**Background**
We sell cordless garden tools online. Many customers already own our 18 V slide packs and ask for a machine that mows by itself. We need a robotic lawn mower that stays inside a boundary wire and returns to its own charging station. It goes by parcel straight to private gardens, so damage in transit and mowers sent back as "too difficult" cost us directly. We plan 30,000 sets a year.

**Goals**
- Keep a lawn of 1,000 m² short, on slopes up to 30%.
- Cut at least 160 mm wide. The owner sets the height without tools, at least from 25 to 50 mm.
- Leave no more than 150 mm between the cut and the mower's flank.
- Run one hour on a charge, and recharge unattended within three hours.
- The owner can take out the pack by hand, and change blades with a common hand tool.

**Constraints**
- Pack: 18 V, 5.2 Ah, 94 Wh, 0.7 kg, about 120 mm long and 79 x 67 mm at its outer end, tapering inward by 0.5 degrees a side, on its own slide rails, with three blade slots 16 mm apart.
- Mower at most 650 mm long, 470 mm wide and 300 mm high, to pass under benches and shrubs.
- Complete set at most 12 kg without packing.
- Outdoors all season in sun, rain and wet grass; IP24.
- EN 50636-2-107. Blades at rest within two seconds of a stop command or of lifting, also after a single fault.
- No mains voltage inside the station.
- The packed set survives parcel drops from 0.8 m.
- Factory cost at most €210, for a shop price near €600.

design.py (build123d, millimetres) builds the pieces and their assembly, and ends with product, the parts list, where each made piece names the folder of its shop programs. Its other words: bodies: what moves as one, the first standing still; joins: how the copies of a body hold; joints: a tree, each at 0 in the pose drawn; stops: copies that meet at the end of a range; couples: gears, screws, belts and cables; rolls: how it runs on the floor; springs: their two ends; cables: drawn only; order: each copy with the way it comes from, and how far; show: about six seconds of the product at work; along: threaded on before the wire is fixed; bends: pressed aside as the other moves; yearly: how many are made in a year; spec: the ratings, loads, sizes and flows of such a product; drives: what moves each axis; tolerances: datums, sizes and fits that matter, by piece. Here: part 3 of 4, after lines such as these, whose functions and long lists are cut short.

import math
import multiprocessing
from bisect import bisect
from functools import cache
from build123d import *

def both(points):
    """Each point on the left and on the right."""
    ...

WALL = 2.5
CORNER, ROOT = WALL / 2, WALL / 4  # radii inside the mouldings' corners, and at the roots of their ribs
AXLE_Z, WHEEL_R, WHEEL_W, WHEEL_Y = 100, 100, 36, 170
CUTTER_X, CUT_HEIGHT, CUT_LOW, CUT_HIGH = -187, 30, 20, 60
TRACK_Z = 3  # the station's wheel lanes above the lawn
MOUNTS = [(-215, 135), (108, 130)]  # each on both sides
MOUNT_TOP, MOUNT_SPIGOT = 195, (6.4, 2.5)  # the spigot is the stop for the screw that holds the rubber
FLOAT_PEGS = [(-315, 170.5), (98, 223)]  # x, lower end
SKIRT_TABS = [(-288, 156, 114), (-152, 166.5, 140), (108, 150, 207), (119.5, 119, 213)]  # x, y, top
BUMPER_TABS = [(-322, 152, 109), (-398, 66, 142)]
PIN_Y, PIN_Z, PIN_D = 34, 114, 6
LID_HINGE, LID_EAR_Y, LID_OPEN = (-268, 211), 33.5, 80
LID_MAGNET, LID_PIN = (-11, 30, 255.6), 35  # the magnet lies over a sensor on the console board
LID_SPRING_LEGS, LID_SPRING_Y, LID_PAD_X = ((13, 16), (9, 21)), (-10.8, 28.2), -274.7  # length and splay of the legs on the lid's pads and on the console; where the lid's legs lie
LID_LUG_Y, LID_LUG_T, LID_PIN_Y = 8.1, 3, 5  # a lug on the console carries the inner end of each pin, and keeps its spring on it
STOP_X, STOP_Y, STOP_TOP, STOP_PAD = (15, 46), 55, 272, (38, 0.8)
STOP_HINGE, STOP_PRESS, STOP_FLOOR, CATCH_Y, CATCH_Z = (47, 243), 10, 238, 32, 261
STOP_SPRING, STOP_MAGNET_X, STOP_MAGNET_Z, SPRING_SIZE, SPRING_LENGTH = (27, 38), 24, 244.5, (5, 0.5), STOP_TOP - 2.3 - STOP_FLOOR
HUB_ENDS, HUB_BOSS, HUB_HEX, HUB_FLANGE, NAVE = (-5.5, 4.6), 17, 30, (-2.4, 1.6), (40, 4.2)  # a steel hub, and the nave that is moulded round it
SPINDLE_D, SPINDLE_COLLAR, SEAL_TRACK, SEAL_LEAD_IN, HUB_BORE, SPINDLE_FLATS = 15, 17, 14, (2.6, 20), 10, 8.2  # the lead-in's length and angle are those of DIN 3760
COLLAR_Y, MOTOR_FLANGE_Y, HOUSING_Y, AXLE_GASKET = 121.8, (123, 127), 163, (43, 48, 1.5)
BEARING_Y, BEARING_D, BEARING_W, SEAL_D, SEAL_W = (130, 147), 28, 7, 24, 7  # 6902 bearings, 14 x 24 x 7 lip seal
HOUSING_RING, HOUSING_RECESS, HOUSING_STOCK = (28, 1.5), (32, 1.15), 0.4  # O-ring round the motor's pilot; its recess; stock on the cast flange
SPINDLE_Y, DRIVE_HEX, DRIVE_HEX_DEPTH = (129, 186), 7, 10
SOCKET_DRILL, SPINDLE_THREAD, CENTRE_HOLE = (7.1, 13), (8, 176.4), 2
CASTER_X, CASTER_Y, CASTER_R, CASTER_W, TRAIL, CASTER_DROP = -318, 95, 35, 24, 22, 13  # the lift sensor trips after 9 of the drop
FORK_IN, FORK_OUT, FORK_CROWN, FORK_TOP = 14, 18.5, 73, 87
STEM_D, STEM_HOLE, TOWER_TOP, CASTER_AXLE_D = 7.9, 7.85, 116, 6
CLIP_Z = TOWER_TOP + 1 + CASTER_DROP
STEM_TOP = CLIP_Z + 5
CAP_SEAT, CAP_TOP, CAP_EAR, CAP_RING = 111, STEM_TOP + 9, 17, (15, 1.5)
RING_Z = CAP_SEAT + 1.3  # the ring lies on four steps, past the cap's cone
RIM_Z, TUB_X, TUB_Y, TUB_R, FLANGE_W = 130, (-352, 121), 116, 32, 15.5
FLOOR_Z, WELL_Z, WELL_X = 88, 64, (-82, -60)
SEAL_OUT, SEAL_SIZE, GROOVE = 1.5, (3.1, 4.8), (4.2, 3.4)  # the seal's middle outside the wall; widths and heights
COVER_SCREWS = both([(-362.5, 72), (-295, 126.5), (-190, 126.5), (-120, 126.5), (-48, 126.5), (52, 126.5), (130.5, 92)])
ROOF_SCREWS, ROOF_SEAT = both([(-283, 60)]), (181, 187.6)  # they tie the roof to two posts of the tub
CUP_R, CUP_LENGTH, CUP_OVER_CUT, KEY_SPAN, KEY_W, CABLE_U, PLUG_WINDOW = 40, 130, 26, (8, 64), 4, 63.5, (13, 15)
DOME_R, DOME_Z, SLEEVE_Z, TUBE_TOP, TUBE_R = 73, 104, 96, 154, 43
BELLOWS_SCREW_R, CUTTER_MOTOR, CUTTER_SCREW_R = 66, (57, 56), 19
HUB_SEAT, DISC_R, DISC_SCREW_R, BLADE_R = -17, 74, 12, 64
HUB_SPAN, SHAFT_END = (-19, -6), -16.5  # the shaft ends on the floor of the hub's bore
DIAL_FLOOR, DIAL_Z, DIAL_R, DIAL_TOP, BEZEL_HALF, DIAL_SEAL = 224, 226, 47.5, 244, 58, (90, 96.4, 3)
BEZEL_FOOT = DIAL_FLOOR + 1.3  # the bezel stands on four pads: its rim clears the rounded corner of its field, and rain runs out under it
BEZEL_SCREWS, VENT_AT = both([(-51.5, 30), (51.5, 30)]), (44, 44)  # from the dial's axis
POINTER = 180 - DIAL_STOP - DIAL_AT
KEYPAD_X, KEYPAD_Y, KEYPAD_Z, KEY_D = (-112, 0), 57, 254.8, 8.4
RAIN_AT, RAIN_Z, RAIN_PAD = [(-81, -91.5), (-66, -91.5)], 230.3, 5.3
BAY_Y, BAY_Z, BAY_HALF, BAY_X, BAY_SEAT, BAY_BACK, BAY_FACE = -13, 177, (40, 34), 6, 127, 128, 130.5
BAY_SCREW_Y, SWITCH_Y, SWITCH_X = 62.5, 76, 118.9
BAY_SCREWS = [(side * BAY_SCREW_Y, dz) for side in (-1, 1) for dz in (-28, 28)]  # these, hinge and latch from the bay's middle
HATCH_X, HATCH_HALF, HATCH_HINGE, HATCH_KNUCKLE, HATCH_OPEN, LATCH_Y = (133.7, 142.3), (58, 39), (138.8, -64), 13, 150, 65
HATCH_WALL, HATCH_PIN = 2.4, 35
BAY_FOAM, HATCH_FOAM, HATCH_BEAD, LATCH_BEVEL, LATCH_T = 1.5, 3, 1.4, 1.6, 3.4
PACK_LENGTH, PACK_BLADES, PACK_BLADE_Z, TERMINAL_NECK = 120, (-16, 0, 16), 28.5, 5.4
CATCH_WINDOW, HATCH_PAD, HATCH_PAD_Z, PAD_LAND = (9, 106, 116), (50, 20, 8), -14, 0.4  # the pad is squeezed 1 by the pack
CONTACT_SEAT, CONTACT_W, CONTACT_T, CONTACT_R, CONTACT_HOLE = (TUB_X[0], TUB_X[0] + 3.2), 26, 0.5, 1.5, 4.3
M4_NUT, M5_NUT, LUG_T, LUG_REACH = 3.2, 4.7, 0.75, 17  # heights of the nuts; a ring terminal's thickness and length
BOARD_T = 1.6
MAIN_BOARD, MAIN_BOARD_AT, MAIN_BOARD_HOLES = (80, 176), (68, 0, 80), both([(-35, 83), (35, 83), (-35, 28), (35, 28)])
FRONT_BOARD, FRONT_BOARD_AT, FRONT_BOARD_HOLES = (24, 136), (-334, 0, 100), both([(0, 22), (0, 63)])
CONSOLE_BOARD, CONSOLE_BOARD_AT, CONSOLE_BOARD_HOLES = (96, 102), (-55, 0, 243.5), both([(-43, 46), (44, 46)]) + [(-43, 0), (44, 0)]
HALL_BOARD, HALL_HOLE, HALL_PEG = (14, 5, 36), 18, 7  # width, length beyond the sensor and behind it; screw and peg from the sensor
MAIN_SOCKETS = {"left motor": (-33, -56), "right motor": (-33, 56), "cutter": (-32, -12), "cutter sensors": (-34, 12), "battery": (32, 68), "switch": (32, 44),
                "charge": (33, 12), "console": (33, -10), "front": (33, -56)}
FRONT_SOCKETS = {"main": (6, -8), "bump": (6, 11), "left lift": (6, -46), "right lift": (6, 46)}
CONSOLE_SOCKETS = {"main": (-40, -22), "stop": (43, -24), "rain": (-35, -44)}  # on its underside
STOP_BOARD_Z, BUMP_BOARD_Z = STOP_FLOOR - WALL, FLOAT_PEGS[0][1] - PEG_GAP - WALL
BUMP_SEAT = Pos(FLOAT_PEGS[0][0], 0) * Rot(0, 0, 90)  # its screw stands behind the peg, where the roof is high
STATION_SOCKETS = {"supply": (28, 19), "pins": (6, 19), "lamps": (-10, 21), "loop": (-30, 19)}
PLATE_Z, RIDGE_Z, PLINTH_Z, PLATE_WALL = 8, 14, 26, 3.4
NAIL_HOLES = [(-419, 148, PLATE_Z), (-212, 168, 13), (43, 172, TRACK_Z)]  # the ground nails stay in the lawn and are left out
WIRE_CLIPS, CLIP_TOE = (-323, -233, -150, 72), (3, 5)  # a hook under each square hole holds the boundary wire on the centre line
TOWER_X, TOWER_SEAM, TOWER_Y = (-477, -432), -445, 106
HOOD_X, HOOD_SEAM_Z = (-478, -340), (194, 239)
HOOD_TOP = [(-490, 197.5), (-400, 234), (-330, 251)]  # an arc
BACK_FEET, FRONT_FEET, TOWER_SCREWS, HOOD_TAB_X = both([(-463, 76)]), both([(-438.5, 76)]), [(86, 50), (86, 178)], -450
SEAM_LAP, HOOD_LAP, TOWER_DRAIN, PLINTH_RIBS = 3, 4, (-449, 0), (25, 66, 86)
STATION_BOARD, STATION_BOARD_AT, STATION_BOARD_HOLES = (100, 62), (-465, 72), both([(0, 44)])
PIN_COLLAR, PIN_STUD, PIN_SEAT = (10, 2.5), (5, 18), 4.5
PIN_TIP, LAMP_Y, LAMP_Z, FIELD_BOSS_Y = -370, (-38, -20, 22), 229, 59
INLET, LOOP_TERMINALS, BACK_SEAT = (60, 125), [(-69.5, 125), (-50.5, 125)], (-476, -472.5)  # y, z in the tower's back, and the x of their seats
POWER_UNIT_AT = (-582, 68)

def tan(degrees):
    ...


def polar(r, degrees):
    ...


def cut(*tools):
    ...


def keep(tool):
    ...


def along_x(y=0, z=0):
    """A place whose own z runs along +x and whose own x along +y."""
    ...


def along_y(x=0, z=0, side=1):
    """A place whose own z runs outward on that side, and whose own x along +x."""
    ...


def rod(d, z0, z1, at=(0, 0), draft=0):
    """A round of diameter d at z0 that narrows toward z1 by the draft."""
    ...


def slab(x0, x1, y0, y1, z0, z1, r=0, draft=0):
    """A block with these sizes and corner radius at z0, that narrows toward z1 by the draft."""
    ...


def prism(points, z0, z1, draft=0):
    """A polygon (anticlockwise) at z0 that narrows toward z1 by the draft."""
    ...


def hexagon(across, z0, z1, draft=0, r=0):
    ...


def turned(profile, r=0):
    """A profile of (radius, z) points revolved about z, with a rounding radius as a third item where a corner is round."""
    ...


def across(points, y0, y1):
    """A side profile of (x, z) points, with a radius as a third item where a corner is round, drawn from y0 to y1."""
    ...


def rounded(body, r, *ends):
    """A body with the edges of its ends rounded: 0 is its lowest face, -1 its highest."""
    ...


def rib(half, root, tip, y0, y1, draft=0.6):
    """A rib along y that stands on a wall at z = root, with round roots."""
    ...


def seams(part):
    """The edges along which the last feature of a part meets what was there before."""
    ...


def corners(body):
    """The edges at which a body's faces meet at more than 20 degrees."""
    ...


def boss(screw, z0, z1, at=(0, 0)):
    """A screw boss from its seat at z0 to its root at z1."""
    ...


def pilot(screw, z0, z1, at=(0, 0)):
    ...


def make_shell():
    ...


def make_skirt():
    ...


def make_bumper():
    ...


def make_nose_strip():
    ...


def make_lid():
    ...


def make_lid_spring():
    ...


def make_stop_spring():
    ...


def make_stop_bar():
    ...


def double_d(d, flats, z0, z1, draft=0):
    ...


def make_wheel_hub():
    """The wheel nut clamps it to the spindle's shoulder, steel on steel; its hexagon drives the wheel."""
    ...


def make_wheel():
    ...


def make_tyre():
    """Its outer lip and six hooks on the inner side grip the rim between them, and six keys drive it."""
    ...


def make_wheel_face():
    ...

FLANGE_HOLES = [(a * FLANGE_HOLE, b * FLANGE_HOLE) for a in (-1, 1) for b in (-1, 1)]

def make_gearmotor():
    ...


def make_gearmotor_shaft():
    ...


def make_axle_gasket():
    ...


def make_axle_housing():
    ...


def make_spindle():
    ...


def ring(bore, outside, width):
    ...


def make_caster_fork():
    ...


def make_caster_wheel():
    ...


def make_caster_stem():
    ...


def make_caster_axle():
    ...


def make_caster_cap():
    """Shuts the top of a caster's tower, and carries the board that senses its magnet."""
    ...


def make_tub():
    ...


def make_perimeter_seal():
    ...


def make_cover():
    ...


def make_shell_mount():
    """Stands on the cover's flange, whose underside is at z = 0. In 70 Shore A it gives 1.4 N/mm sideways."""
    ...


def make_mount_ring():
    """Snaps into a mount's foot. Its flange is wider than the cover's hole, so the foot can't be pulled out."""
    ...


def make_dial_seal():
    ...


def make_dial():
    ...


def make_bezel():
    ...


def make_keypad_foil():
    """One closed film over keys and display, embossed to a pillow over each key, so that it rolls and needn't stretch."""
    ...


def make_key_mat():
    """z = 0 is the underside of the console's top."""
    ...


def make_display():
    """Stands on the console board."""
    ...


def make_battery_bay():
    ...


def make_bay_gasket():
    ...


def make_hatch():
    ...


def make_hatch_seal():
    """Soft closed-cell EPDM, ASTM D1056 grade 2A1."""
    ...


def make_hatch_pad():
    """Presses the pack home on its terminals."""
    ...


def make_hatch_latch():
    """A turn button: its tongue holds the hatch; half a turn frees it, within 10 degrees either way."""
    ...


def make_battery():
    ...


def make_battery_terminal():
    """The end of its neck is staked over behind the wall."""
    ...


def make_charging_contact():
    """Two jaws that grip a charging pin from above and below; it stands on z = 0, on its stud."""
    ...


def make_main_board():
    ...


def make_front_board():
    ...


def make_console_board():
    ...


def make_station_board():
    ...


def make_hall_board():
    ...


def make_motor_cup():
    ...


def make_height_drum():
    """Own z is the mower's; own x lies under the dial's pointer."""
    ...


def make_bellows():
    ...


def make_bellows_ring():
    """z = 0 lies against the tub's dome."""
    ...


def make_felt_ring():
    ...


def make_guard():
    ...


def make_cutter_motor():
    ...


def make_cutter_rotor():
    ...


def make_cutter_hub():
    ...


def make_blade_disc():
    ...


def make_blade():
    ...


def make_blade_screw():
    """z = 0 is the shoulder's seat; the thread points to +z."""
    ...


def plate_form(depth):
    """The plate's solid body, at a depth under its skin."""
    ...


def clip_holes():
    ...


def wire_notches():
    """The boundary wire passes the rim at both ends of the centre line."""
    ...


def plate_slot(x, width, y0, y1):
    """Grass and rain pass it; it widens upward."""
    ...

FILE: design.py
def make_station_plate():
    with BuildPart() as plate:
        add(plate_form(0))
        cut(plate_form(PLATE_WALL))
        hook = slab(-2.8, 2.8, 3.1, 5.4, CLIP_TOE[0], RIDGE_Z - 2, 0, -1) + slab(-2.4, 2.4, -1.5, 4, *CLIP_TOE)
        add([Pos(x, 0) * Rot(0, 0, 180 * k) * hook for k, x in enumerate(WIRE_CLIPS)])  # they open to the left and right in turn
        feet = BACK_FEET + FRONT_FEET  # ribs and sockets that carry the tower
        ribs = [slab(-495, -375, y - 0.9, y + 0.9, 4, PLINTH_Z, 0, -0.6) for _, y in both([(0, y) for y in PLINTH_RIBS])]
        add(plate_form(PLATE_WALL / 2) & Compound(ribs))
        add([rod(12.4, 13.4, PLINTH_Z - 1, (x, y), -1) + slab(x - 0.9, x + 0.9, y - 10, y + 10, 14, PLINTH_Z - 1, 0, -0.6) for x, y in feet])
        cut(*(rod(7.7, 16, PLINTH_Z + 1, at, -1) + rod(4.3, 13, 17, at) for at in feet), *clip_holes(), *wire_notches(), rod(7, 20, PLINTH_Z + 1, TOWER_DRAIN, -3))
        cut(slab(-315, -245, -196, -140, PLATE_Z - 0.7, 12, 2), Pos(-380, -150) * hexagon(30, PLATE_Z - 0.7, 12),  # sunk fields for the type plates
            *(rod(13, -1, 20, (x, y), -3) + rod(22, z - 0.7, 20, (x, y), -3) for x, y, z in both(NAIL_HOLES)))
        slots = [(-63 + 27 * k, 9, 8, 37) for k in range(5)] + [(-63 + 27 * k, 10, 76, 128) for k in range(7)]
        slots += [(7.25 + 14.5 * k, 8, 142, 198) for k in range(-7, 7) if k not in (2, 3)]
        cut(*(plate_slot(x, w, side * y0, side * y1) for x, w, y0, y1 in slots for side in (-1, 1)))
    return plate.part


def hood_seam(x):
    return HOOD_SEAM_Z[0] + (HOOD_SEAM_Z[1] - HOOD_SEAM_Z[0]) * (x - HOOD_X[0]) / (HOOD_X[1] - HOOD_X[0])


def above_seam(lift):
    return across([(-540, hood_seam(-540) + lift), (-300, hood_seam(-300) + lift), (-300, 320), (-540, 320)], -150, 150)


@cache
def tower_form(depth):
    (back, face), tip, d = TOWER_X, HOOD_X[1] - 1, depth
    floor = PLINTH_Z + d
    with BuildPart() as form:
        add(across([(back + d, floor + 0.2 * d), (TOWER_SEAM, floor), (face - d, floor + 0.3), (face + 3 - d, 186 + 0.7 * d, 26 + d), (tip - 3 - d, 217 + d * 0.7, 5 - d),
                    (tip + 1 - d, 260), (back + 3 + d, 260)], -120, 120))
        with BuildSketch(Plane.XY.offset(20)) as plan:
            half = [(back - 1 + d * 0.4, TOWER_Y - 10 - d * 0.4), (back + 8 + d * 0.4, TOWER_Y - 1.5 - d), (TOWER_SEAM, TOWER_Y - d), (tip + 3.2 - d, TOWER_Y - 8.5 - d)]
            with BuildLine():
                Polyline([(x, -y) for x, y in half] + half[::-1], close=True)
            make_face()
            fillet(plan.vertices().group_by(Axis.X)[-1], 11.5 - d)
        extrude(amount=250, taper=1, mode=Mode.INTERSECT)
        cut(along_x() * rounded(slab(-72 - d, 72 + d, 40 - d, 158 + d, face - 5 - d, face + 6, 8 + d, -15), CORNER + d, 0))  # sunk field round the pins
        if d == WALL:
            fillet(seams(form), CORNER)
        cut(above_seam(HOOD_LAP + d))  # its rim stands inside the hood
    return form.part


def tower_lap(depth, reach, top):
    """The tower's section at its seam, from a depth under the skin inward, drawn toward the front."""
    side, low = lambda z: TOWER_Y - depth - (z - 20) * tan(1), PLINTH_Z + depth
    return along_x() * prism([(-side(low), low), (side(low), low), (side(top), top), (-side(top), top)], TOWER_SEAM, TOWER_SEAM + reach)


def foot_pilot(at):
    return pilot(3.5, 15, PLINTH_Z + 1.2, at)


def tower_half(side, feet, toe, wall):
    """Over each foot a gusset runs from its toe on the floor up the wall."""
    outer, inner = (tower_form(depth).split(Plane.YZ.offset(TOWER_SEAM), Keep.TOP if side > 0 else Keep.BOTTOM) for depth in (0, WALL))
    within = lambda at: abs(at.X - TOWER_SEAM) > 1 and at.Z < hood_seam(at.X) + HOOD_LAP
    with BuildPart() as half:
        add(outer)
        cut(inner.fillet(CORNER, corners(inner).filter_by(lambda edge: within(edge @ 0.5))))
        for x, y in feet:
            add(boss(3.5, 16, PLINTH_Z + 1, (x, y)))
            add(across([(toe, PLINTH_Z + 2), (wall, PLINTH_Z + 2), (wall, PLINTH_Z + 36)], y - 2, y + 2) & along_x(y) * slab(-1, 1, 20, 70, wall, toe, 0, 0.6))
            if side < 0:
                fillet(seams(half).filter_by(lambda edge: edge.length > 2), ROOT)
            cut(foot_pilot((x, y)))
    return half.part


def make_tower_back():
    (x, z), top = STATION_BOARD_AT, hood_seam(TOWER_SEAM) + HOOD_LAP
    with BuildPart() as back:
        add(tower_half(-1, BACK_FEET, TOWER_SEAM - 1, TOWER_X[0] + 2))
        add(tower_lap(WALL / 2 + 0.15, SEAM_LAP, top) - tower_lap(WALL, SEAM_LAP, top + 1))  # tongue
        cut(rod(4, PLINTH_Z - 1, PLINTH_Z + 4, TOWER_DRAIN, 1))
        for y, height in TOWER_SCREWS:  # screw wells
            seat = HOOD_TAB_X + (2.5 if height < 100 else 0)
            for side in (-1, 1):
                add(along_x(side * y, height) * rod(13.4, seat, -480, draft=-1) & tower_form(1))
                fillet(seams(back), ROOT)
                cut(along_x(side * y, height) * (rod(8.8, seat - 2.5, -480, draft=-1) + rod(4.6, seat + 1, seat - 3)))
        for dz, y in STATION_BOARD_HOLES:
            add(along_x(y, z + dz) * (boss(2.9, x, TOWER_X[0] + 2) - pilot(2.9, x + 1, x - 8.5)))
            fillet(seams(back), ROOT)
        add([along_x(*INLET) * rod(24, *BACK_SEAT), *(along_x(*at) * rod(15, *BACK_SEAT) for at in LOOP_TERMINALS)])  # square seats in the leaning wall
        cut(along_x(*INLET) * rod(16.2, -480, -470), *(along_x(*at) * (double_d(8.1, 6.6, -480, BACK_SEAT[0] + 1.7) + rod(4.3, -480, -470)) for at in LOOP_TERMINALS))
    return back.part


def make_tower_front():
    face, z = TOWER_X[1], PIN_Z + TRACK_Z
    with BuildPart() as front:
        add(tower_half(1, FRONT_FEET, TOWER_SEAM + SEAM_LAP + 0.5, face - 1.5))
        cut(tower_lap(WALL / 2 + 0.05, SEAM_LAP + 0.3, 230))  # rebate for the back's tongue
        for y, height in TOWER_SCREWS:
            for side in (-1, 1):
                add(along_x(side * y, height) * boss(4.2, HOOD_TAB_X + 2.5, -400) & (tower_form(1) + tower_form(WALL)))
                fillet(seams(front), ROOT)
                cut(along_x(side * y, height) * pilot(4.2, HOOD_TAB_X + 2, face - 1.3 + 4 * (height > 100)))
        for side in (-1, 1):  # a hollow boss and a rib at each pin, and a small boss beside it
            y = side * PIN_Y
            add(along_x(y, z) * rod(19, face, face - 6, draft=-5))
            fillet(seams(front), CORNER)
            add(along_x(y, 0) * rib(1, face - 5, face - 1.5, 42, z - 9, 3))
            cut(along_x(y, z) * (rounded(rod(13.4, face - PIN_SEAT, face - 9, draft=-5), CORNER, -1) + rod(5.2, face + 1, face - PIN_SEAT - 1)))
            add(along_x(side * FIELD_BOSS_Y, z) * (rod(12, face - 0.5, face - 6, draft=-3) - rod(8.4, face, face - 6, draft=3)))
            fillet(seams(front), ROOT)
        lip = along_x(0, LAMP_Z)  # sunk field for the lamps' label, with a deeper round recess amid them
        cut(lip * slab(-50, 50, -6, 6, -350, -335, 2, -2) - tower_form(0.4), lip * rod(9, -350, -335, draft=-2) - tower_form(0.9))
        cut(*(along_x(y, LAMP_Z) * rod(5.15, -352, -335) for y in LAMP_Y))
    return front.part


def under_hood(depth):
    """All that lies a depth under the hood's arched top."""
    arc = Edge.make_three_point_arc(*((x, -130, z) for x, z in HOOD_TOP))
    return along_y(arc.arc_center.X, arc.arc_center.Z) * Rot(0, 0, 90) * rod(2 * (arc.radius - depth), -130, 130)


def hood_form(depth):
    x0, x1 = HOOD_X
    with BuildPart() as form:
        with BuildSketch(Plane.XY.offset(180)) as plan:
            half = [(x0 - 0.5 + depth, 104.5 - depth), (TOWER_SEAM, 105 - depth), (x1 + 1.5 - depth, 97 - depth)]
            with BuildLine():
                Polyline([(x, -y) for x, y in half] + half[::-1], close=True)
            make_face()
            fillet(plan.vertices().group_by(Axis.X)[0] + plan.vertices().group_by(Axis.X)[-1], 9 - depth)
        extrude(amount=80, taper=1.5)
        keep(under_hood(depth))
        if not depth:
            chamfer(form.faces().sort_by(Axis.Z)[-1].edges(), 1.5)
        elif depth == WALL:
            fillet(form.faces().sort_by(Axis.Z)[-1].edges(), CORNER)
    return form.part


def make_hood():
    y, z = TOWER_SCREWS[1]
    with BuildPart() as hood:
        add(hood_form(0))
        cut(hood_form(WALL))
        keep(above_seam(0))
        cut(hood_form(WALL / 2) - above_seam(HOOD_LAP))  # its edge laps over the tower's rim
        cut(slab(-448, -365, -70, 70, 200, 260, 3, -3) - under_hood(0.5))  # sunk field for the name plate
        cut(*(slab(HOOD_X[0] - 2, HOOD_X[0] + 1.6, side * 50 - 7, side * 50 + 7, hood_seam(HOOD_X[0]) + HOOD_LAP + 2, 220, 0, -1) for side in (-1, 1)))
        for side in (-1, 1):  # tabs that the tower's upper screws pass
            add(slab(HOOD_TAB_X + 0.15, HOOD_TAB_X + 2.35, side * y - 6, side * y + 6, z - 6, 240, 0, -0.5) & under_hood(WALL / 2))
            fillet(seams(hood), CORNER)
            cut(along_x(side * y, z) * rod(4.6, -460, -440))
    return hood.part


def make_charging_pin():
    """Own z from the collar's seat toward the tip."""
    (collar_d, collar_h), (thread, stud), length = PIN_COLLAR, PIN_STUD, PIN_TIP - TOWER_X[1]
    with BuildPart() as pin:
        add(turned([(0, -stud), (thread / 2 - 0.4, -stud), (thread / 2, 0.4 - stud), (thread / 2, 0), (collar_d / 2, 0), (collar_d / 2, collar_h, 0.5), (PIN_D / 2, collar_h),
                    (PIN_D / 2, length, 2), (0, length)]))
    return pin.part


def make_power_unit():
    with BuildPart() as unit:
        add(slab(-33, 33, -72, 72, 0, 38, 6, 2))
        fillet(unit.faces().sort_by(Axis.Z)[-1].edges(), 3)
    return unit.part


# ================================================================ standard parts, drawn simply
@cache
def tapping_screw(d, length):
    head, high = 0.95 * d, 0.83 * d
    return turned([(0, -length), (0.1 * d, -length), (d / 2, 0.8 * d - length), (d / 2, 0), (head, 0), (head, 0.55 * high), (0.62 * d, high), (0, high)]) - cross_recess(d, high)


@cache
def pan_screw(length):
    """ISO 7045, M4."""
    return turned([(0, -length), (1.55, -length), (2, 0.5 - length), (2, 0), (4, 0), (4, 1.4), (2.45, 3.1), (0, 3.1)]) - cross_recess(4, 3.1)


def hex_screw(length):
    """ISO 4017, M4."""
    return turned([(0, -length), (1.55, -length), (2, 0.5 - length), (2, 0), (0, 0)]) + hexagon(7, 0, 2.8)


def cross_recess(d, top):
    return [slab(-a * d, a * d, -b * d, b * d, top - 0.35 * d, top) for a, b in ((0.5, 0.1), (0.1, 0.5))]


def nut(d, flats, high, collar=0):
    with BuildPart() as part:
        add(hexagon(flats, 0, high))
        if collar:
            add(rod(flats - 1, high, high + collar, draft=20))
        Hole(d / 2)
    return part.part


def bearing_ring(bore, outside, seat):
    """One ring of a ball bearing, with broken edges on the diameter that seats."""
    with BuildPart() as race:
        add(ring(bore, outside, BEARING_W))
        chamfer(race.edges().filter_by(GeomType.CIRCLE).filter_by(lambda e: abs(2 * e.radius - seat) < 0.01), 0.3)
    return race.part


def grooved_dowel(length):
    """ISO 8741, 3 mm, as driven: the ridges beside its grooves have sunk into the hole."""
    return turned([(0, 0), (1.2, 0), (1.5, 0.3), (1.5, length - 0.3), (1.2, length), (0, length)])


def e_clip(groove, outside, thickness):
    return ring(groove, outside, thickness) - slab(0, outside, -0.41 * groove, 0.41 * groove, 0, 1)


def o_ring(bore, cord):
    return Solid.make_torus((bore + cord) / 2, cord / 2)


def make_main_switch():
    with BuildPart() as switch:
        add([slab(-10.5, 10.5, -7.5, 7.5, 0, 2), slab(-9.5, 9.5, -6.35, 6.35, -11, 0), slab(-3.9, 3.9, -2.4, 2.4, -17.1, -11)])
        add(across([(-8.3, 2), (8.3, 2), (8.3, 5.1), (-8.3, 3.1)], -5, 5))
    return switch.part


def make_loop_terminal():
    """A binding post; z = 0 is its seat, and the bare wire goes through the cross hole under its cap."""
    with BuildPart() as post:
        add(turned([(0, -20), (2, -20), (2, 0), (6, 0), (6, 4), (3, 4), (3, 6.6), (6, 6.6), (5.5, 22, 1), (2, 22), (2, 9), (0, 9)]))
        add(double_d(8, 6.5, -1.6, 0))
        cut(along_y(0, 5.3) * rod(2.5, -4, 4))
    return post.part


def make_inlet():
    """z = 0 is its seat."""
    return turned([(0, -19), (3, -19), (3, -15), (8, -15), (8, 0), (10, 0), (10, 4), (6, 4), (6, 14), (0, 14)])


def make_lead_plug():
    """Screws onto the inlet; its lead leaves along +y."""
    with BuildPart() as plug:
        add(turned([(6, 5), (7.5, 5), (7.5, 17), (6.5, 17), (6.5, 33, 2), (0, 33), (0, 14), (6, 14)]))
        add(along_y(0, 25) * rod(11, 0, 28, draft=3))
    return plug.part


def make_lamp():
    return turned([(0, 0), (2.9, 0), (2.9, 1), (2.5, 1), (2.5, 8.6, 2.45), (0, 8.6)]) + [slab(x - 0.25, x + 0.25, -0.25, 0.25, -4, 0) for x in (-1.25, 1.25)]


def heat_insert():
    return rod(5, -6, 0) - rod(4, -6, 0)


# ================================================================ catalogue units
FLANGED_BUSH_BORE = 8  # shaft diameter
FLANGED_BUSH_OD = 10  # housing bore
FLANGED_BUSH_L = 7.5  # length in all, flange included
FLANGED_BUSH_FLANGE = 15  # flange diameter
FLANGED_BUSH_T = 1  # flange thickness
FLANGED_BUSH_CH = 0.8  # length of the lead-in outside


def make_flanged_bush_bush():
    with BuildPart() as bush:
        with Locations((0, 0, FLANGED_BUSH_T - FLANGED_BUSH_L)):
            Cylinder(FLANGED_BUSH_OD / 2, FLANGED_BUSH_L, align=(Align.CENTER, Align.CENTER, Align.MIN))
        chamfer(bush.edges().filter_by(GeomType.CIRCLE).sort_by(Axis.Z)[0], FLANGED_BUSH_CH, FLANGED_BUSH_CH * math.tan(math.radians(30)), reference=bush.faces().filter_by(GeomType.CYLINDER)[0])
        Cylinder(FLANGED_BUSH_FLANGE / 2, FLANGED_BUSH_T, align=(Align.CENTER, Align.CENTER, Align.MIN))
        Cylinder(FLANGED_BUSH_BORE / 2, 3 * FLANGED_BUSH_L, mode=Mode.SUBTRACT)
        rims = bush.edges().filter_by(GeomType.CIRCLE)
        chamfer(rims.group_by(Axis.Z)[-1].sort_by(SortBy.RADIUS)[0], 0.3 * FLANGED_BUSH_T)
        fillet(rims.group_by(Axis.Z)[-1].sort_by(SortBy.RADIUS)[-1], 0.2 * FLANGED_BUSH_T)
    return bush.part


SHAFT_SEAL_D = SEAL_TRACK  # shaft diameter
SHAFT_SEAL_OD = SEAL_D  # outer diameter, of the housing's bore
SHAFT_SEAL_W = SEAL_W  # width
SHAFT_SEAL_DUST = 1  # dust lips: 0 for type A, 1 for type AS


def make_shaft_seal_seal():
    r, h, w = SHAFT_SEAL_D / 2, (SHAFT_SEAL_OD - SHAFT_SEAL_D) / 2, SHAFT_SEAL_W  # h is the room between shaft and housing
    ring = [(0.93, 0), (1, 0.1), (1, 0.9), (0.93, 1), (0.76, 1), (0.72, 0.95), (0.72, 0.28)]
    # the lip touches the shaft at 0.72 of the width: steep (45 deg) on the oil side, shallow (25 deg) on the air side
    lip = [(0.3, 0.28), (0.25, 0.42), (0.3, 0.56), (0.3, 0.76), (0.36, 0.8), (0.36, 0.88), (0.3, 0.95), (0.23, 0.95), (0, 0.72), (0.205, 0.28), (0.22, 0)]
    with BuildPart() as seal:
        with BuildSketch(Plane.XZ):
            with BuildLine():
                Polyline(*[(r + a * h, b * w) for a, b in ring], *[(r + a * w, b * w) for a, b in lip], close=True)
            make_face()
            with Locations((r + 0.34 * w, 0.66 * w)):
                Circle(0.07 * w)  # the garter spring, in its groove, a little to the air side of the edge
            if SHAFT_SEAL_DUST:
                with BuildLine():
                    Polyline(*[(r + a * w, b * w) for a, b in [(0.25, 0.02), (0.25, 0.2), (0, 0.1), (0, 0.04)]], close=True)
                make_face()
        revolve(axis=Axis.Z)
    return seal.part


RING_TERMINAL_B = 8  # ring's outer diameter
RING_TERMINAL_T = LUG_T  # ring thickness
RING_TERMINAL_F = 7  # from the stud's axis to the sleeve
RING_TERMINAL_H = LUG_REACH - RING_TERMINAL_F  # sleeve length
RING_TERMINAL_BARREL = 3.3  # barrel's outer diameter; its bore is BARREL - 2 T
RING_TERMINAL_BARRELL = 4.8  # barrel length
RING_TERMINAL_SLEEVE = 4.3  # sleeve diameter before crimping


def make_ring_terminal_terminal(hole=4.3):
    with BuildPart() as terminal:
        with BuildSketch():
            Circle(RING_TERMINAL_B / 2)
            with Locations((RING_TERMINAL_F / 2 - 0.1, 0)):
                Rectangle(RING_TERMINAL_F - 0.2, 0.85 * RING_TERMINAL_BARREL)  # the neck, which runs into the barrel
            Circle(hole / 2, mode=Mode.SUBTRACT)
        extrude(amount=RING_TERMINAL_T)
        with BuildSketch(Plane.YZ.offset(RING_TERMINAL_F - 0.8)):
            with Locations((0, RING_TERMINAL_BARREL / 2)):
                Circle(RING_TERMINAL_BARREL / 2)
                Circle(RING_TERMINAL_BARREL / 2 - RING_TERMINAL_T, mode=Mode.SUBTRACT)
        extrude(amount=RING_TERMINAL_BARRELL)
    return terminal.part


def make_ring_terminal_sleeve():
    with BuildPart() as sleeve:
        with BuildSketch(Plane.YZ.offset(RING_TERMINAL_F)):
            with Locations((0, RING_TERMINAL_BARREL / 2)):
                Circle(RING_TERMINAL_SLEEVE / 2)
                Circle(RING_TERMINAL_BARREL / 2 + 0.03, mode=Mode.SUBTRACT)
        extrude(amount=RING_TERMINAL_H)
        fillet(sleeve.edges().filter_by(GeomType.CIRCLE).group_by(Axis.X)[-1].sort_by(SortBy.RADIUS)[-1], 0.2)
    return sleeve.part


# ================================================================ where the pieces stand
UP = Pos(0, 0, TRACK_Z)
SIDES = (-1, 1)
DECK_Z = CUT_HEIGHT + CUP_OVER_CUT
FLIP = Rot(180, 0, 0)
WHEEL_TURN = 60
LID_SPRINGS = [UP * along_y(*LID_HINGE, -1) * Pos(0, 0, -y) for y in LID_SPRING_Y]


def begun(make):
    """Starts a large piece on a processor of its own, where the system can; what it returns gives the piece."""
    if "fork" not in multiprocessing.get_all_start_methods() or multiprocessing.current_process().daemon:
        return make
    inlet, outlet = multiprocessing.Pipe(duplex=False)
    multiprocessing.get_context("fork").Process(target=lambda: outlet.send(make()), daemon=True).start()
    outlet.close()
    return inlet.recv


if __name__ == "__main__":
    make_tub, make_cover, make_shell, make_skirt, make_bumper, make_lid = map(begun, (make_tub, make_cover, make_shell, make_skirt, make_bumper, make_lid))
    make_motor_cup, make_height_drum, make_dial, make_tyre, make_hatch = map(begun, (make_motor_cup, make_height_drum, make_dial, make_tyre, make_hatch))
    make_station_plate, make_tower_back, make_tower_front = map(begun, (make_station_plate, make_tower_back, make_tower_front))
    axles = [UP * along_y(0, AXLE_Z, side) for side in SIDES]
    spindles = [axle * Rot(0, 0, side * WHEEL_TURN) for axle, side in zip(axles, SIDES)]
    wheels = [spindle * Pos(0, 0, WHEEL_Y) for spindle in spindles]
    casters = [UP * Pos(CASTER_X, side * CASTER_Y) for side in SIDES]
    caps = [caster * Rot(0, 0, 180 * (side < 0)) for caster, side in zip(casters, SIDES)]
    forks = [caster * along_y(TRAIL, CASTER_R) for caster in casters]
    centre = UP * Pos(CUTTER_X, 0)
    deck = centre * Pos(0, 0, DECK_Z)
    thirds = [Rot(0, 0, 120 * k) for k in range(3)]
    quarters = [Rot(0, 0, 45 + 90 * k) for k in range(4)]
    bay = UP * along_x(BAY_Y, BAY_Z)
    hall_boards = [*(cap * Pos(0, 0, CAP_TOP) for cap in caps), UP * BUMP_SEAT * Pos(0, 0, BUMP_BOARD_Z) * Rot(0, 180, 0), UP * Pos(STOP_MAGNET_X, 0, STOP_BOARD_Z) * Rot(0, 180, 0)]
    station_board = along_x(0, STATION_BOARD_AT[1]) * Pos(0, 0, STATION_BOARD_AT[0])
    pins = [along_x(side * PIN_Y, PIN_Z + TRACK_Z) * Pos(0, 0, TOWER_X[1]) for side in SIDES]
    pin_seats = [pin * Pos(0, 0, -PIN_SEAT) * FLIP for pin in pins]
    contact_seats = [UP * along_x(side * PIN_Y, PIN_Z) * Pos(0, 0, CONTACT_SEAT[0]) * FLIP for side in SIDES]
    lug_seats = [UP * along_x(side * PIN_Y, PIN_Z) * Pos(0, 0, CONTACT_SEAT[1]) * Rot(0, 0, 180 * (side > 0)) for side in SIDES]
    contact_lugs, pin_lugs = [seat * Pos(0, 0, M4_NUT) for seat in lug_seats], [seat * Pos(0, 0, 1 + M5_NUT) * Rot(0, 0, 90) for seat in pin_seats]
    inlet, *posts = (along_x(*at) * Pos(0, 0, BACK_SEAT[0]) * FLIP for at in (INLET, *LOOP_TERMINALS))
    behind = Pos(0, 0, BACK_SEAT[0] - BACK_SEAT[1]) * FLIP
    small, middle, large = tapping_screw(2.9, 9.5), tapping_screw(3.5, 13), tapping_screw(4.2, 16)
    magnet, sealing_washer, m4_nut = rod(6, 0, 3), ring(4.1, 9, 1), nut(4, 7, M4_NUT)  # each magnet has its north pole toward its Hall board

    def copies(piece, places):
        return [place * piece for place in places]

    def on_board(at, holes, z=BOARD_T):
        return [UP * Pos(at) * Pos(x, y, z) for x, y in holes]

    # Seals are drawn at their free height: what they are squeezed by lies in the pieces that press on them.
    assembly = Compound(children=[
        UP * make_tub(),  # Tub-1
        UP * make_cover(),  # Cover-1
        UP * Pos(0, 0, RIM_Z - (GROOVE[1] + SEAL_SIZE[1]) / 2) * make_perimeter_seal(),  # Perimeter seal-1
        *copies(large, [UP * Pos(x, y, RIM_Z + WALL) for x, y in COVER_SCREWS]),  # Cover screw
        *copies(sealing_washer, [UP * Pos(x, y, ROOF_SEAT[1]) for x, y in ROOF_SCREWS]),  # Roof washer
        *copies(tapping_screw(3.5, 16), [UP * Pos(x, y, ROOF_SEAT[1] + 1) for x, y in ROOF_SCREWS]),  # Roof screw
        UP * make_shell(),  # Shell-1
        UP * make_skirt(),  # Skirt-1
        UP * make_bumper(),  # Bumper-1
        UP * make_nose_strip(),  # Nose strip-1
        *copies(large, [UP * Pos(x, y, z - 2.8) * FLIP for x, y, z in both(SKIRT_TABS + BUMPER_TABS)]),  # Skirt screw
        *copies(make_shell_mount(), [UP * Pos(x, y, RIM_Z) for x, y in both(MOUNTS)]),  # Shell mount
        *copies(make_mount_ring(), [UP * Pos(x, y, RIM_Z) for x, y in both(MOUNTS)]),  # Mount ring
        *copies(ring(4.3, 12, 1), [UP * Pos(x, y, MOUNT_TOP - MOUNT_SPIGOT[1] - 1) for x, y in both(MOUNTS)]),  # Mount washer
        *copies(tapping_screw(4.2, 13), [UP * Pos(x, y, MOUNT_TOP - MOUNT_SPIGOT[1] - 1) * FLIP for x, y in both(MOUNTS)]),  # Mount screw
        UP * Pos(FLOAT_PEGS[0][0], 0, FLOAT_PEGS[0][1]) * magnet,  # Magnet-1
        UP * Pos(STOP_MAGNET_X, 0, STOP_MAGNET_Z) * magnet,  # Magnet-2
        UP * Pos(LID_MAGNET) * magnet,  # Magnet-3
        *copies(rod(10, 0, 5), [caster * Pos(0, 0, STEM_TOP) for caster in casters]),  # Lift magnet
        *copies(make_axle_gasket(), [axle * Pos(0, 0, (COLLAR_Y + MOTOR_FLANGE_Y[0] - AXLE_GASKET[2]) / 2) for axle in axles]),  # Axle gasket
        *copies(make_gearmotor(), axles),  # Wheel gearmotor
        *copies(make_gearmotor_shaft(), spindles),  # Wheel gearmotor shaft
        *copies(make_axle_housing(), axles),  # Axle housing
        *copies(o_ring(*HOUSING_RING), [axle * Pos(0, 0, MOTOR_FLANGE_Y[1] + HOUSING_RECESS[1] / 2) for axle in axles]),  # Housing O-ring
        *copies(large, [axle * Pos(x, y, MOTOR_FLANGE_Y[1] + 3.5) for axle in axles for x, y in FLANGE_HOLES]),  # Axle screw
        *copies(bearing_ring(19.3, BEARING_D, BEARING_D), [axle * Pos(0, 0, y) for axle in axles for y in BEARING_Y]),  # Wheel bearing outer ring
        *copies(bearing_ring(SPINDLE_D, 19.2, SPINDLE_D), [axle * Pos(0, 0, y) for axle in axles for y in BEARING_Y]),  # Wheel bearing inner ring
        *copies(make_shaft_seal_seal(), [axle * Pos(0, 0, BEARING_Y[1] + BEARING_W + SEAL_W + 0.5) * FLIP for axle in axles]),  # Shaft seal
        *copies(make_spindle(), spindles),  # Spindle
        *copies(make_wheel_hub(), wheels),  # Wheel hub
        *copies(make_wheel(), wheels),  # Wheel
        *copies(make_tyre(), wheels),  # Tyre
        *copies(make_wheel_face(), wheels),  # Wheel face
        *copies(ring(8.4, 24, 2), [wheel * Pos(0, 0, HUB_ENDS[1]) for wheel in wheels]),  # Wheel washer
        *copies(nut(8, 13, 6.8, 2.4), [wheel * Pos(0, 0, HUB_ENDS[1] + 2) for wheel in wheels]),  # Wheel nut
        *copies(make_flanged_bush_bush(), [caster * place for caster in casters for place in (Pos(0, 0, FLOOR_Z) * FLIP, Pos(0, 0, TOWER_TOP))]),  # Caster bush
        *copies(make_caster_fork(), casters),  # Caster fork
        *copies(make_caster_stem(), [caster * Pos(0, 0, FORK_CROWN) for caster in casters]),  # Caster stem
        *copies(e_clip(7, 14, 0.9), [caster * Pos(0, 0, CLIP_Z + 0.05) for caster in casters]),  # Stem clip
        *copies(make_caster_wheel(), forks),  # Caster wheel
        *copies(make_caster_axle(), [fork * Pos(0, 0, 0.5 - FORK_OUT) for fork in forks]),  # Caster axle
        *copies(e_clip(5, 11, 0.7), [fork * Pos(0, 0, FORK_OUT - 0.25) for fork in forks]),  # Axle clip
        *copies(o_ring(*CAP_RING), [cap * Pos(0, 0, RING_Z + CAP_RING[1] / 2) for cap in caps]),  # Cap O-ring
        *copies(make_caster_cap(), caps),  # Caster cap
        *copies(small, [cap * Pos(side * CAP_EAR, 0, CAP_SEAT + 2.4) for cap in caps for side in SIDES]),  # Cap screw
        deck * make_motor_cup(),  # Motor cup-1
        centre * Rot(0, 0, POINTER) * make_height_drum(),  # Height drum-1
        deck * make_cutter_motor(),  # Cutter motor-1
        deck * make_cutter_rotor(),  # Cutter motor rotor-1
        deck * make_bellows(),  # Bellows-1
        centre * Pos(0, 0, DOME_Z) * make_bellows_ring(),  # Bellows ring-1
        *copies(small, [centre * turn * Pos(BELLOWS_SCREW_R, 0, DOME_Z - 3.7) * FLIP for turn in quarters]),  # Ring screw
        deck * Pos(0, 0, -2.5) * make_felt_ring(),  # Felt ring-1
        deck * make_guard(),  # Guard-1
        *copies(sealing_washer, [deck * turn * Pos(CUTTER_SCREW_R, 0, -WALL - 1) for turn in quarters]),  # Sealing washer
        *copies(pan_screw(12), [deck * turn * Pos(CUTTER_SCREW_R, 0, -WALL - 1) * FLIP for turn in quarters]),  # Motor screw, thread lock
        deck * make_cutter_hub(),  # Cutter hub-1
        deck * Pos(0, 0, HUB_SPAN[0]) * FLIP * pan_screw(8),  # Hub screw, thread lock-1
        deck * make_blade_disc(),  # Blade disc-1
        *copies(pan_screw(8), [deck * turn * Pos(DISC_SCREW_R, 0, HUB_SEAT - WALL) * FLIP for turn in thirds]),  # Disc screw, thread lock
        *copies(heat_insert(), [deck * turn * Pos(BLADE_R, 0, 1 - CUP_OVER_CUT) * FLIP for turn in thirds]),  # Disc insert
        *copies(make_blade(), [deck * turn * Pos(BLADE_R, 0, 0.05 - CUP_OVER_CUT) for turn in thirds]),  # Blade
        *copies(make_blade_screw(), [deck * turn * Pos(BLADE_R, 0, 1 - CUP_OVER_CUT) for turn in thirds]),  # Blade screw
        centre * Pos(0, 0, (DIAL_FLOOR + DIAL_Z - DIAL_SEAL[2]) / 2) * make_dial_seal(),  # Dial seal-1
        centre * Pos(*VENT_AT, DIAL_FLOOR - WALL) * rod(12, -0.25, 0),  # Vent membrane-1
        centre * Rot(0, 0, POINTER) * make_dial(),  # Dial-1
        centre * make_bezel(),  # Bezel-1
        *copies(small, [centre * Pos(x, y, BEZEL_FOOT + 2.2) for x, y in BEZEL_SCREWS]),  # Bezel screw
        UP * Pos(0, 0, KEYPAD_Z) * make_keypad_foil(),  # Keypad foil-1
        UP * Pos(0, 0, KEYPAD_Z - WALL) * make_key_mat(),  # Key mat-1
        UP * Pos(0, 0, CONSOLE_BOARD_AT[2] + BOARD_T) * make_display(),  # Display-1
        UP * make_lid(),  # Lid-1
        *copies(grooved_dowel(LID_PIN), [UP * along_y(*LID_HINGE, side) * Pos(0, 0, LID_PIN_Y) for side in SIDES]),  # Lid pin
        *copies(make_lid_spring(), LID_SPRINGS),  # Lid spring
        UP * make_stop_bar(),  # Stop bar-1
        *copies(grooved_dowel(20), [UP * along_y(*STOP_HINGE, side) * Pos(0, 0, STOP_Y - 4.5) for side in SIDES]),  # Stop bar pin
        *copies(make_stop_spring(), [UP * Pos(x, y, STOP_FLOOR) for x, y in both([STOP_SPRING])]),  # Stop spring
        *copies(sealing_washer, [UP * Pos(x, y, RAIN_Z) for x, y in RAIN_AT]),  # Electrode washer
        *copies(pan_screw(10), [UP * Pos(x, y, RAIN_Z + 1) for x, y in RAIN_AT]),  # Rain electrode
        *copies(m4_nut, [UP * Pos(x, y, RAIN_Z - RAIN_PAD) * FLIP for x, y in RAIN_AT]),  # Electrode nut
        UP * Pos(MAIN_BOARD_AT) * make_main_board(),  # Main board-1
        UP * Pos(FRONT_BOARD_AT) * make_front_board(),  # Front board-1
        UP * Pos(CONSOLE_BOARD_AT) * make_console_board(),  # Console board-1
        *copies(make_hall_board(), hall_boards),  # Hall board
        *copies(small, on_board(MAIN_BOARD_AT, MAIN_BOARD_HOLES) + on_board(FRONT_BOARD_AT, FRONT_BOARD_HOLES)),  # Board screw
        *copies(small, [place * FLIP for place in on_board(CONSOLE_BOARD_AT, CONSOLE_BOARD_HOLES, 0)]),  # Console screw
        *copies(small, [place * Pos(0, -HALL_HOLE, BOARD_T) for place in hall_boards]),  # Sensor screw

        # contact and lug are each clamped between metal only; the wall lies between two other faces of the nuts
        *copies(make_charging_contact(), [seat * Pos(0, 0, 1 + M4_NUT) * Rot(0, 0, 90) for seat in contact_seats]),  # Charging contact
        *copies(hex_screw(16), [seat * Pos(0, 0, 1 + M4_NUT + CONTACT_T) for seat in contact_seats]),  # Contact stud
        *copies(sealing_washer, contact_seats),  # Contact washer
        *copies(m4_nut, [*(seat * Pos(0, 0, 1) for seat in contact_seats), *(seat * Pos(0, 0, z) for z in (0, M4_NUT + LUG_T) for seat in lug_seats)]),  # Contact nut
        *copies(make_ring_terminal_terminal(), contact_lugs),  # Contact lug
        *copies(make_ring_terminal_sleeve(), contact_lugs),  # Contact lug sleeve
        bay * Pos(0, 0, (BAY_SEAT + BAY_BACK - BAY_FOAM) / 2) * make_bay_gasket(),  # Bay gasket-1
        bay * make_battery_bay(),  # Battery bay-1
        *copies(tapping_screw(3.5, 9.5), [bay * Pos(*at, BAY_FACE) for at in BAY_SCREWS]),  # Bay screw
        *copies(make_battery_terminal(), [UP * Pos(BAY_X, BAY_Y + y + 0.4, BAY_Z + PACK_BLADE_Z) * Rot(90, 0, 0) for y in PACK_BLADES]),  # Battery terminal
        bay * make_battery(),  # Battery-1
        bay * make_hatch(),  # Hatch-1
        bay * Pos(0, 0, HATCH_X[0] - HATCH_FOAM) * make_hatch_seal(),  # Hatch seal-1
        bay * Pos(0, HATCH_PAD_Z, HATCH_X[0] - PAD_LAND - HATCH_PAD[2]) * make_hatch_pad(),  # Hatch pad-1
        UP * Pos(HATCH_HINGE[0], BAY_Y + HATCH_HINGE[1], BAY_Z - HATCH_PIN / 2) * grooved_dowel(HATCH_PIN),  # Hatch pin-1
        bay * Pos(LATCH_Y, 0, HATCH_X[1]) * make_hatch_latch(),  # Hatch latch-1
        bay * Pos(LATCH_Y, 0, HATCH_X[1] + LATCH_T + 0.05) * ring(4.3, 9, 0.8),  # Latch washer-1
        bay * Pos(LATCH_Y, 0, HATCH_X[1] + LATCH_T + 0.85) * middle,  # Latch screw-1
        UP * along_x(SWITCH_Y, BAY_Z) * Pos(0, 0, SWITCH_X) * Rot(0, 0, 90) * make_main_switch(),  # Main switch-1
        make_station_plate(),  # Station plate-1
        make_tower_back(),  # Tower back-1
        make_tower_front(),  # Tower front-1
        make_hood(),  # Hood-1
        *copies(large, [along_x(side * y, z) * Pos(0, 0, HOOD_TAB_X - 2.5 * (z > 100)) * FLIP for y, z in TOWER_SCREWS for side in SIDES]),  # Tower screw
        *copies(middle, [Pos(x, y, 13.4) * FLIP for x, y in BACK_FEET + FRONT_FEET]),  # Foot screw
        *copies(make_charging_pin(), pins),  # Charging pin
        *copies(ring(5.3, 10, 1), pin_seats),  # Pin washer
        *copies(nut(5, 8, M5_NUT), [seat * Pos(0, 0, z) for z in (1, 1 + M5_NUT + LUG_T) for seat in pin_seats]),  # Pin nut
        *copies(make_ring_terminal_terminal(5.3), pin_lugs),  # Pin lug
        *copies(make_ring_terminal_sleeve(), pin_lugs),  # Pin lug sleeve
        station_board * make_station_board(),  # Station board-1
        *copies(small, [station_board * Pos(y, z, BOARD_T) for z, y in STATION_BOARD_HOLES]),  # Station screw
        *copies(make_lamp(), [along_x(y, LAMP_Z) * Pos(0, 0, HOOD_X[1] - 7.2) for y in LAMP_Y]),  # Lamp
        *copies(make_loop_terminal(), posts),  # Loop terminal
        *copies(ring(4.3, 12, 1), [post * behind for post in posts]),  # Terminal washer
        *copies(m4_nut, [post * behind * Pos(0, 0, 1) for post in posts]),  # Terminal nut
        inlet * make_inlet(),  # Inlet-1
        inlet * behind * nut(16, 19, 3),  # Inlet nut-1
        inlet * make_lead_plug(),  # Lead plug-1
        Pos(POWER_UNIT_AT) * make_power_unit(),  # Power unit-1
    ])


# ================================================================ the product
def all_of(name, count=1, first=1):
    return [f"{name}-{k}" for k in range(first, first + count)]


def made(material, finish, **more):
    return {"material": material, "finish": finish, **more}


def bought(name, **more):
    return {"bought": name, **more}


def thread(male, d, pitch, z0, z1):
    return {"male": male, "d": d, "pitch": pitch, "from": [0, 0, z0], "to": [0, 0, z1]}


def up(x, y, z):
    return [x, y, z + TRACK_Z]


def put(copies, way, travel, **more):
    return {"put": [copies] if isinstance(copies, str) else copies, "from": way, "travel": travel, **more}


def lead(d, finish, *points):
    """A cable through points (body, x, y, z); it leaves and arrives along its first and last stretch."""
    spots = [(body, Vector(x, y, z + TRACK_Z * (body != "station"))) for body, x, y, z in points]
    ways = [(spots[min(k + 1, len(spots) - 1)][1] - at).normalized() + (at - spots[max(k - 1, 0)][1]).normalized() if 0 < k < len(spots) - 1
            else spots[k or 1][1] - spots[max(k - 1, 0)][1] for k, (_, at) in enumerate(spots)]
    return {"d": d, "finish": finish, "through": [[body, list(at), list(way.normalized())] for (body, at), way in zip(spots, ways)]}


def inside(*points):
    return [("chassis", *p) for p in points]


def outside(*points):
    return [("station", *p) for p in points]


def socket(at, spot, way=1, rise=16):
    """The last two points of a cable that is plugged into a board."""
    x, y, z = at[0] + spot[0], at[1] + spot[1], at[2] + BOARD_T * (way > 0)
    return [(x, y, z + way * (4 + rise)), (x, y, z + way * 4)]


def main_socket(name):
    return socket(MAIN_BOARD_AT, MAIN_SOCKETS[name])


def front_socket(name):
    return socket(FRONT_BOARD_AT, FRONT_SOCKETS[name], rise=10)


def console_socket(name):
    return socket(CONSOLE_BOARD_AT, CONSOLE_SOCKETS[name], -1, 12)


def station_socket(name, pin=0):
    """pin: how far the wire's pin lies from the socket's middle."""
    (x, z), (y, dz) = STATION_BOARD_AT, STATION_SOCKETS[name]
    return [(x + 17, y + pin, z + dz + 9), (x + 12, y + pin, z + dz), (x + 5, y + pin, z + dz)]


RED, BLACK, DARK = "#e0202a plastic", "#26272a plastic", "#35373b plastic"
X, Y, Z, BACK, LEFT, DOWN = [1, 0, 0], [0, 1, 0], [0, 0, 1], [-1, 0, 0], [0, -1, 0], [0, 0, -1]
HANDS = ((1, "left", -1), (2, "right", 1))
GEARMOTOR = "brushless planetary gear motor 42 mm, 18 V 20 W, 120:1 gearbox, 30 rpm, 2.5 N m, Hall encoder, square flange"
CUTTER_MOTOR_NAME = "brushless motor 57 mm, 18 V 60 W, 3400 rpm, 0.16 N m, Hall encoder, two 608 bearings"
MADE = {
    "Shell": made("ASA", RED), "Skirt": made("PP", BLACK), "Bumper": made("PP", BLACK), "Nose strip": made("PP", RED),
    "Shell mount": made("rubber EPDM", "black rubber"), "Mount ring": made("PP", BLACK),
    "Tub": made("PP-GF30", BLACK), "Cover": made("ASA", BLACK), "Perimeter seal": made("foam", "white foam"),
    "Axle gasket": made("rubber EPDM", "black rubber"), "Axle housing": made("aluminium A380", "aluminium"),
    "Spindle": made("stainless steel 303", "stainless steel", threads=[{"male": True, "d": 8, "pitch": 1.25, "from": [0, 0, SPINDLE_Y[1]], "to": [0, 0, SPINDLE_THREAD[1]]}]),
    "Wheel hub": made("sintered stainless steel", "stainless steel"), "Wheel": made("PP-GF30", BLACK), "Tyre": made("TPE", "black rubber"), "Wheel face": made("PP", "#b9bcc0 plastic"),
    "Caster fork": made("PA6-GF30", BLACK), "Caster wheel": made("PP", DARK), "Caster cap": made("PP", BLACK),
    "Caster stem": made("stainless steel 304", "stainless steel"), "Caster axle": made("stainless steel 304", "stainless steel"),
    "Motor cup": made("PP-GF30", BLACK), "Height drum": made("acetal (POM)", DARK),
    "Bellows": made("rubber EPDM", "black rubber"), "Bellows ring": made("PP-GF30", BLACK), "Felt ring": made("felt", "felt"), "Guard": made("PP-GF30", BLACK),
    "Cutter hub": made("sintered stainless steel", "stainless steel"), "Blade disc": made("PA6-GF30", BLACK), "Blade": made("stainless steel 420", "stainless steel"),
    "Blade screw": made("bolt steel 23MnB4", "zinc steel", threads=[{"male": True, "d": 4, "pitch": 0.7, "from": [0, 0, 7], "to": [0, 0, 0.8]}]),  # with a patch of thread lock
    "Dial": made("ASA", DARK), "Dial seal": made("foam", "black foam"), "Bezel": made("ASA", DARK), "Keypad foil": made("PC", "clear"), "Key mat": made("silicone", "#6b6d73 rubber"),
    "Lid": made("PC", "#3a3d45 smoked clear"), "Stop bar": made("ASA", RED), "Stop spring": made("stainless steel 304", "stainless steel"),
    "Lid spring": made("stainless spring steel 301", "stainless steel"), "Hatch pad": made("foam", "black foam"),
    "Main board": made("FR4", "green"), "Front board": made("FR4", "green"), "Console board": made("FR4", "green"), "Hall board": made("FR4", "green"), "Station board": made("FR4", "green"),
    "Charging contact": made("phosphor bronze", "nickel", flexible=True), "Battery terminal": made("brass C260", "tin", set=True),
    "Bay gasket": made("foam", "black foam"), "Battery bay": made("PP", BLACK), "Hatch": made("PA6-GF30", DARK), "Hatch seal": made("foam", "black foam"), "Hatch latch": made("ASA", RED),
    "Station plate": made("PP", DARK), "Tower back": made("ASA", BLACK), "Tower front": made("ASA", BLACK), "Hood": made("ASA", BLACK),
    "Charging pin": made("stainless steel 304", "stainless steel", threads=[{"male": True, "d": 5, "pitch": 0.8, "from": [0, 0, -PIN_STUD[1]], "to": [0, 0, -1]}])}
STAINLESS = {"finish": "stainless steel", "material": "stainless steel A2"}
BOUGHT = {
    **{name: bought("TAPPING 4.2x16", **STAINLESS) for name in ("Cover screw", "Skirt screw", "Axle screw", "Tower screw")}, "Mount screw": bought("TAPPING 4.2x13", **STAINLESS),
    **{name: bought("TAPPING 3.5x13", **STAINLESS) for name in ("Latch screw", "Foot screw")},
    **{name: bought("TAPPING 2.9x9.5", **STAINLESS) for name in ("Cap screw", "Ring screw", "Bezel screw", "Board screw", "Console screw", "Sensor screw", "Station screw")},
    "Motor screw, thread lock": bought("ISO7045 M4x12", **STAINLESS), **{f"{name}, thread lock": bought("ISO7045 M4x8", **STAINLESS) for name in ("Hub screw", "Disc screw")},
    "Bay screw": bought("TAPPING 3.5x9.5", **STAINLESS), "Rain electrode": bought("ISO7045 M4x10", **STAINLESS), "Roof screw": bought("TAPPING 3.5x16", **STAINLESS),
    "Contact stud": bought("ISO4017 M4x16", **STAINLESS), **{name: bought("ISO4032 M4", **STAINLESS) for name in ("Electrode nut", "Contact nut", "Terminal nut")},
    **{name + part: bought(f"crimp ring terminal M{d}, red, 0.5-1.5 mm2", material=material, finish=finish, grams=grams) for name, d in (("Contact lug", 4), ("Pin lug", 5))
       for part, material, finish, grams in (("", "copper, tinned", "tin", 0.56), (" sleeve", "pvc", "red plastic", 0.08))},
    "Pin nut": bought("ISO4032 M5", **STAINLESS), "Pin washer": bought("ISO7089 M5", **STAINLESS),
    "Wheel nut": bought("ISO7040 M8", **STAINLESS), "Wheel washer": bought("large washer ISO 7093 M8, 24 x 2", grams=6.3, **STAINLESS),
    **{name: bought("sealing washer M4, 9 x 1, with a bonded EPDM lip", grams=0.35, **STAINLESS) for name in ("Sealing washer", "Electrode washer", "Contact washer", "Roof washer")},
    "Latch washer": bought("ISO7089 M4", **STAINLESS), "Disc insert": bought("INSERT M4x6"),
    **{name: bought("large washer ISO 7093 M4, 12 x 1", grams=0.8, **STAINLESS) for name in ("Mount washer", "Terminal washer")},
    "Stem clip": bought("DIN6799 7", **STAINLESS), "Axle clip": bought("DIN6799 5", **STAINLESS),
    **{name: bought(f"grooved pin ISO 8741, 3 x {length}", grams=0.055 * length, **STAINLESS) for name, length in (("Lid pin", LID_PIN), ("Stop bar pin", 20), ("Hatch pin", HATCH_PIN))},
    "Wheel bearing outer ring": bought("BEARING 6902"), "Wheel bearing inner ring": bought("BEARING 6902"),
    "Shaft seal": bought("rotary shaft seal 14 x 24 x 7, type AS, nbr", material="rubber", finish="black rubber", grams=4.6),
    "Caster bush": bought("flanged plain bush 8 x 10 x 7.5, flange 15, plastic", material="filled pa6 with solid lubricant", finish="dark grey plastic", grams=0.45),
    "Cap O-ring": bought("ORING 15x1.5"), "Housing O-ring": bought("ORING 28x1.5"), "Magnet": bought("MAGNET 6x3"), "Lift magnet": bought("MAGNET 10x5"),
    "Vent membrane": bought("self-adhesive vent 12 mm, acrylic copolymer membrane on a nylon web, IP67", material="PA6", finish="white plastic", grams=0.02),
    "Wheel gearmotor": bought(GEARMOTOR, material="steel", finish="blackened steel", grams=630),
    "Wheel gearmotor shaft": bought(GEARMOTOR, material="steel", finish="steel", grams=17),
    "Cutter motor": bought(CUTTER_MOTOR_NAME, material="steel", finish="blackened steel", grams=400,
                           threads=[{"male": False, "d": 4, "pitch": 0.7, "from": [*polar(CUTTER_SCREW_R, a), 3], "to": [*polar(CUTTER_SCREW_R, a), 12]} for a in range(45, 360, 90)]),
    "Cutter motor rotor": bought(CUTTER_MOTOR_NAME, material="steel", finish="steel", grams=90,
                                 threads=[{"male": False, "d": 4, "pitch": 0.7, "from": [0, 0, SHAFT_END], "to": [0, 0, SHAFT_END + 9]}]),
    "Battery": bought("lithium-ion slide battery pack 18 V 5.2 Ah, 94 Wh, with protection circuit and thermistor", material="PC-ABS", finish=BLACK, grams=700),  # its own sprung catch, which clicks into the bay's window, is left out
    "Display": bought("graphic LCD module 128 x 64, backlit, 3.3 V, I2C", material="glass", finish="#2f7f7a plastic", grams=22),
    "Main switch": bought("sealed rocker switch 21 x 15, cut-out 19.2 x 13, 1-pole, 10 A, IP65, with panel gasket", material="PA66", finish="black plastic", grams=5),
    "Lamp": bought("LED 5"),
    "Loop terminal": bought("binding post 4 mm, M4 stud, 16 A", material="brass", finish="black plastic", grams=8, threads=[thread(True, 4, 0.7, -20, -1.6)]),
    "Inlet": bought("sealed panel plug M12, A-coded, 3-pole, 4 A, IP67, M16 x 1.5 in the panel", material="brass", finish="nickel", grams=15, threads=[thread(True, 16, 1.5, -15, 0), thread(True, 12, 1, 14, 4)]),
    "Inlet nut": bought("lock nut M16 x 1.5, 19 across flats", material="brass", finish="nickel", grams=2.5, threads=[thread(False, 16, 1.5, 0, 3)]),
    "Lead plug": bought("cable socket M12, A-coded, 3-pole, 4 A, IP67, angled, moulded onto the 24 V lead", material="TPU", finish="black plastic", grams=12, threads=[thread(False, 12, 1, 5, 14)]),
    "Power unit": bought("sealed power supply 230 V to 24 V, 3 A, 72 W, IP67, class II, with fuse and leads", material="PC V0", finish="black plastic", grams=420)}

SKIRT_SCREWS = all_of("Skirt screw", 12)
BODIES = {
    "chassis": ["Tub-1"],
    "shell": ["Shell-1", "Skirt-1", "Bumper-1", "Nose strip-1", "Magnet-1", *SKIRT_SCREWS, *all_of("Mount washer", 4), *all_of("Mount screw", 4)],
    "dial": ["Dial-1", "Height drum-1"],
    "deck": ["Motor cup-1", "Cutter motor-1", "Guard-1", "Felt ring-1", *all_of("Sealing washer", 4), *all_of("Motor screw, thread lock", 4),
             "Bellows-1"],  # only its lower flange goes with the deck; the upper is clamped to the tub
    "disc": ["Cutter motor rotor-1", "Cutter hub-1", "Hub screw, thread lock-1", "Blade disc-1", *all_of("Disc screw, thread lock", 3), *all_of("Disc insert", 3), *all_of("Blade screw", 3)],
    **{f"blade {k}": [f"Blade-{k}"] for k in (1, 2, 3)},
    "lid": ["Lid-1", "Magnet-3"], "stop bar": ["Stop bar-1", "Magnet-2"], "hatch": ["Hatch-1", "Hatch seal-1", "Hatch pad-1"], "latch": ["Hatch latch-1"], "battery": ["Battery-1"],
    "station": ["Station plate-1", "Tower back-1", "Tower front-1", "Hood-1", "Station board-1", "Inlet-1", "Inlet nut-1", "Lead plug-1", *all_of("Lamp", 3),
                *(copy for name in ("Tower screw", "Foot screw", "Pin nut") for copy in all_of(name, 4)),
                *(copy for name in ("Charging pin", "Pin washer", "Pin lug", "Pin lug sleeve", "Station screw", "Loop terminal", "Terminal washer", "Terminal nut") for copy in all_of(name, 2)),
                "Power unit-1"]}  # it only lies on the lawn, at the end of its lead
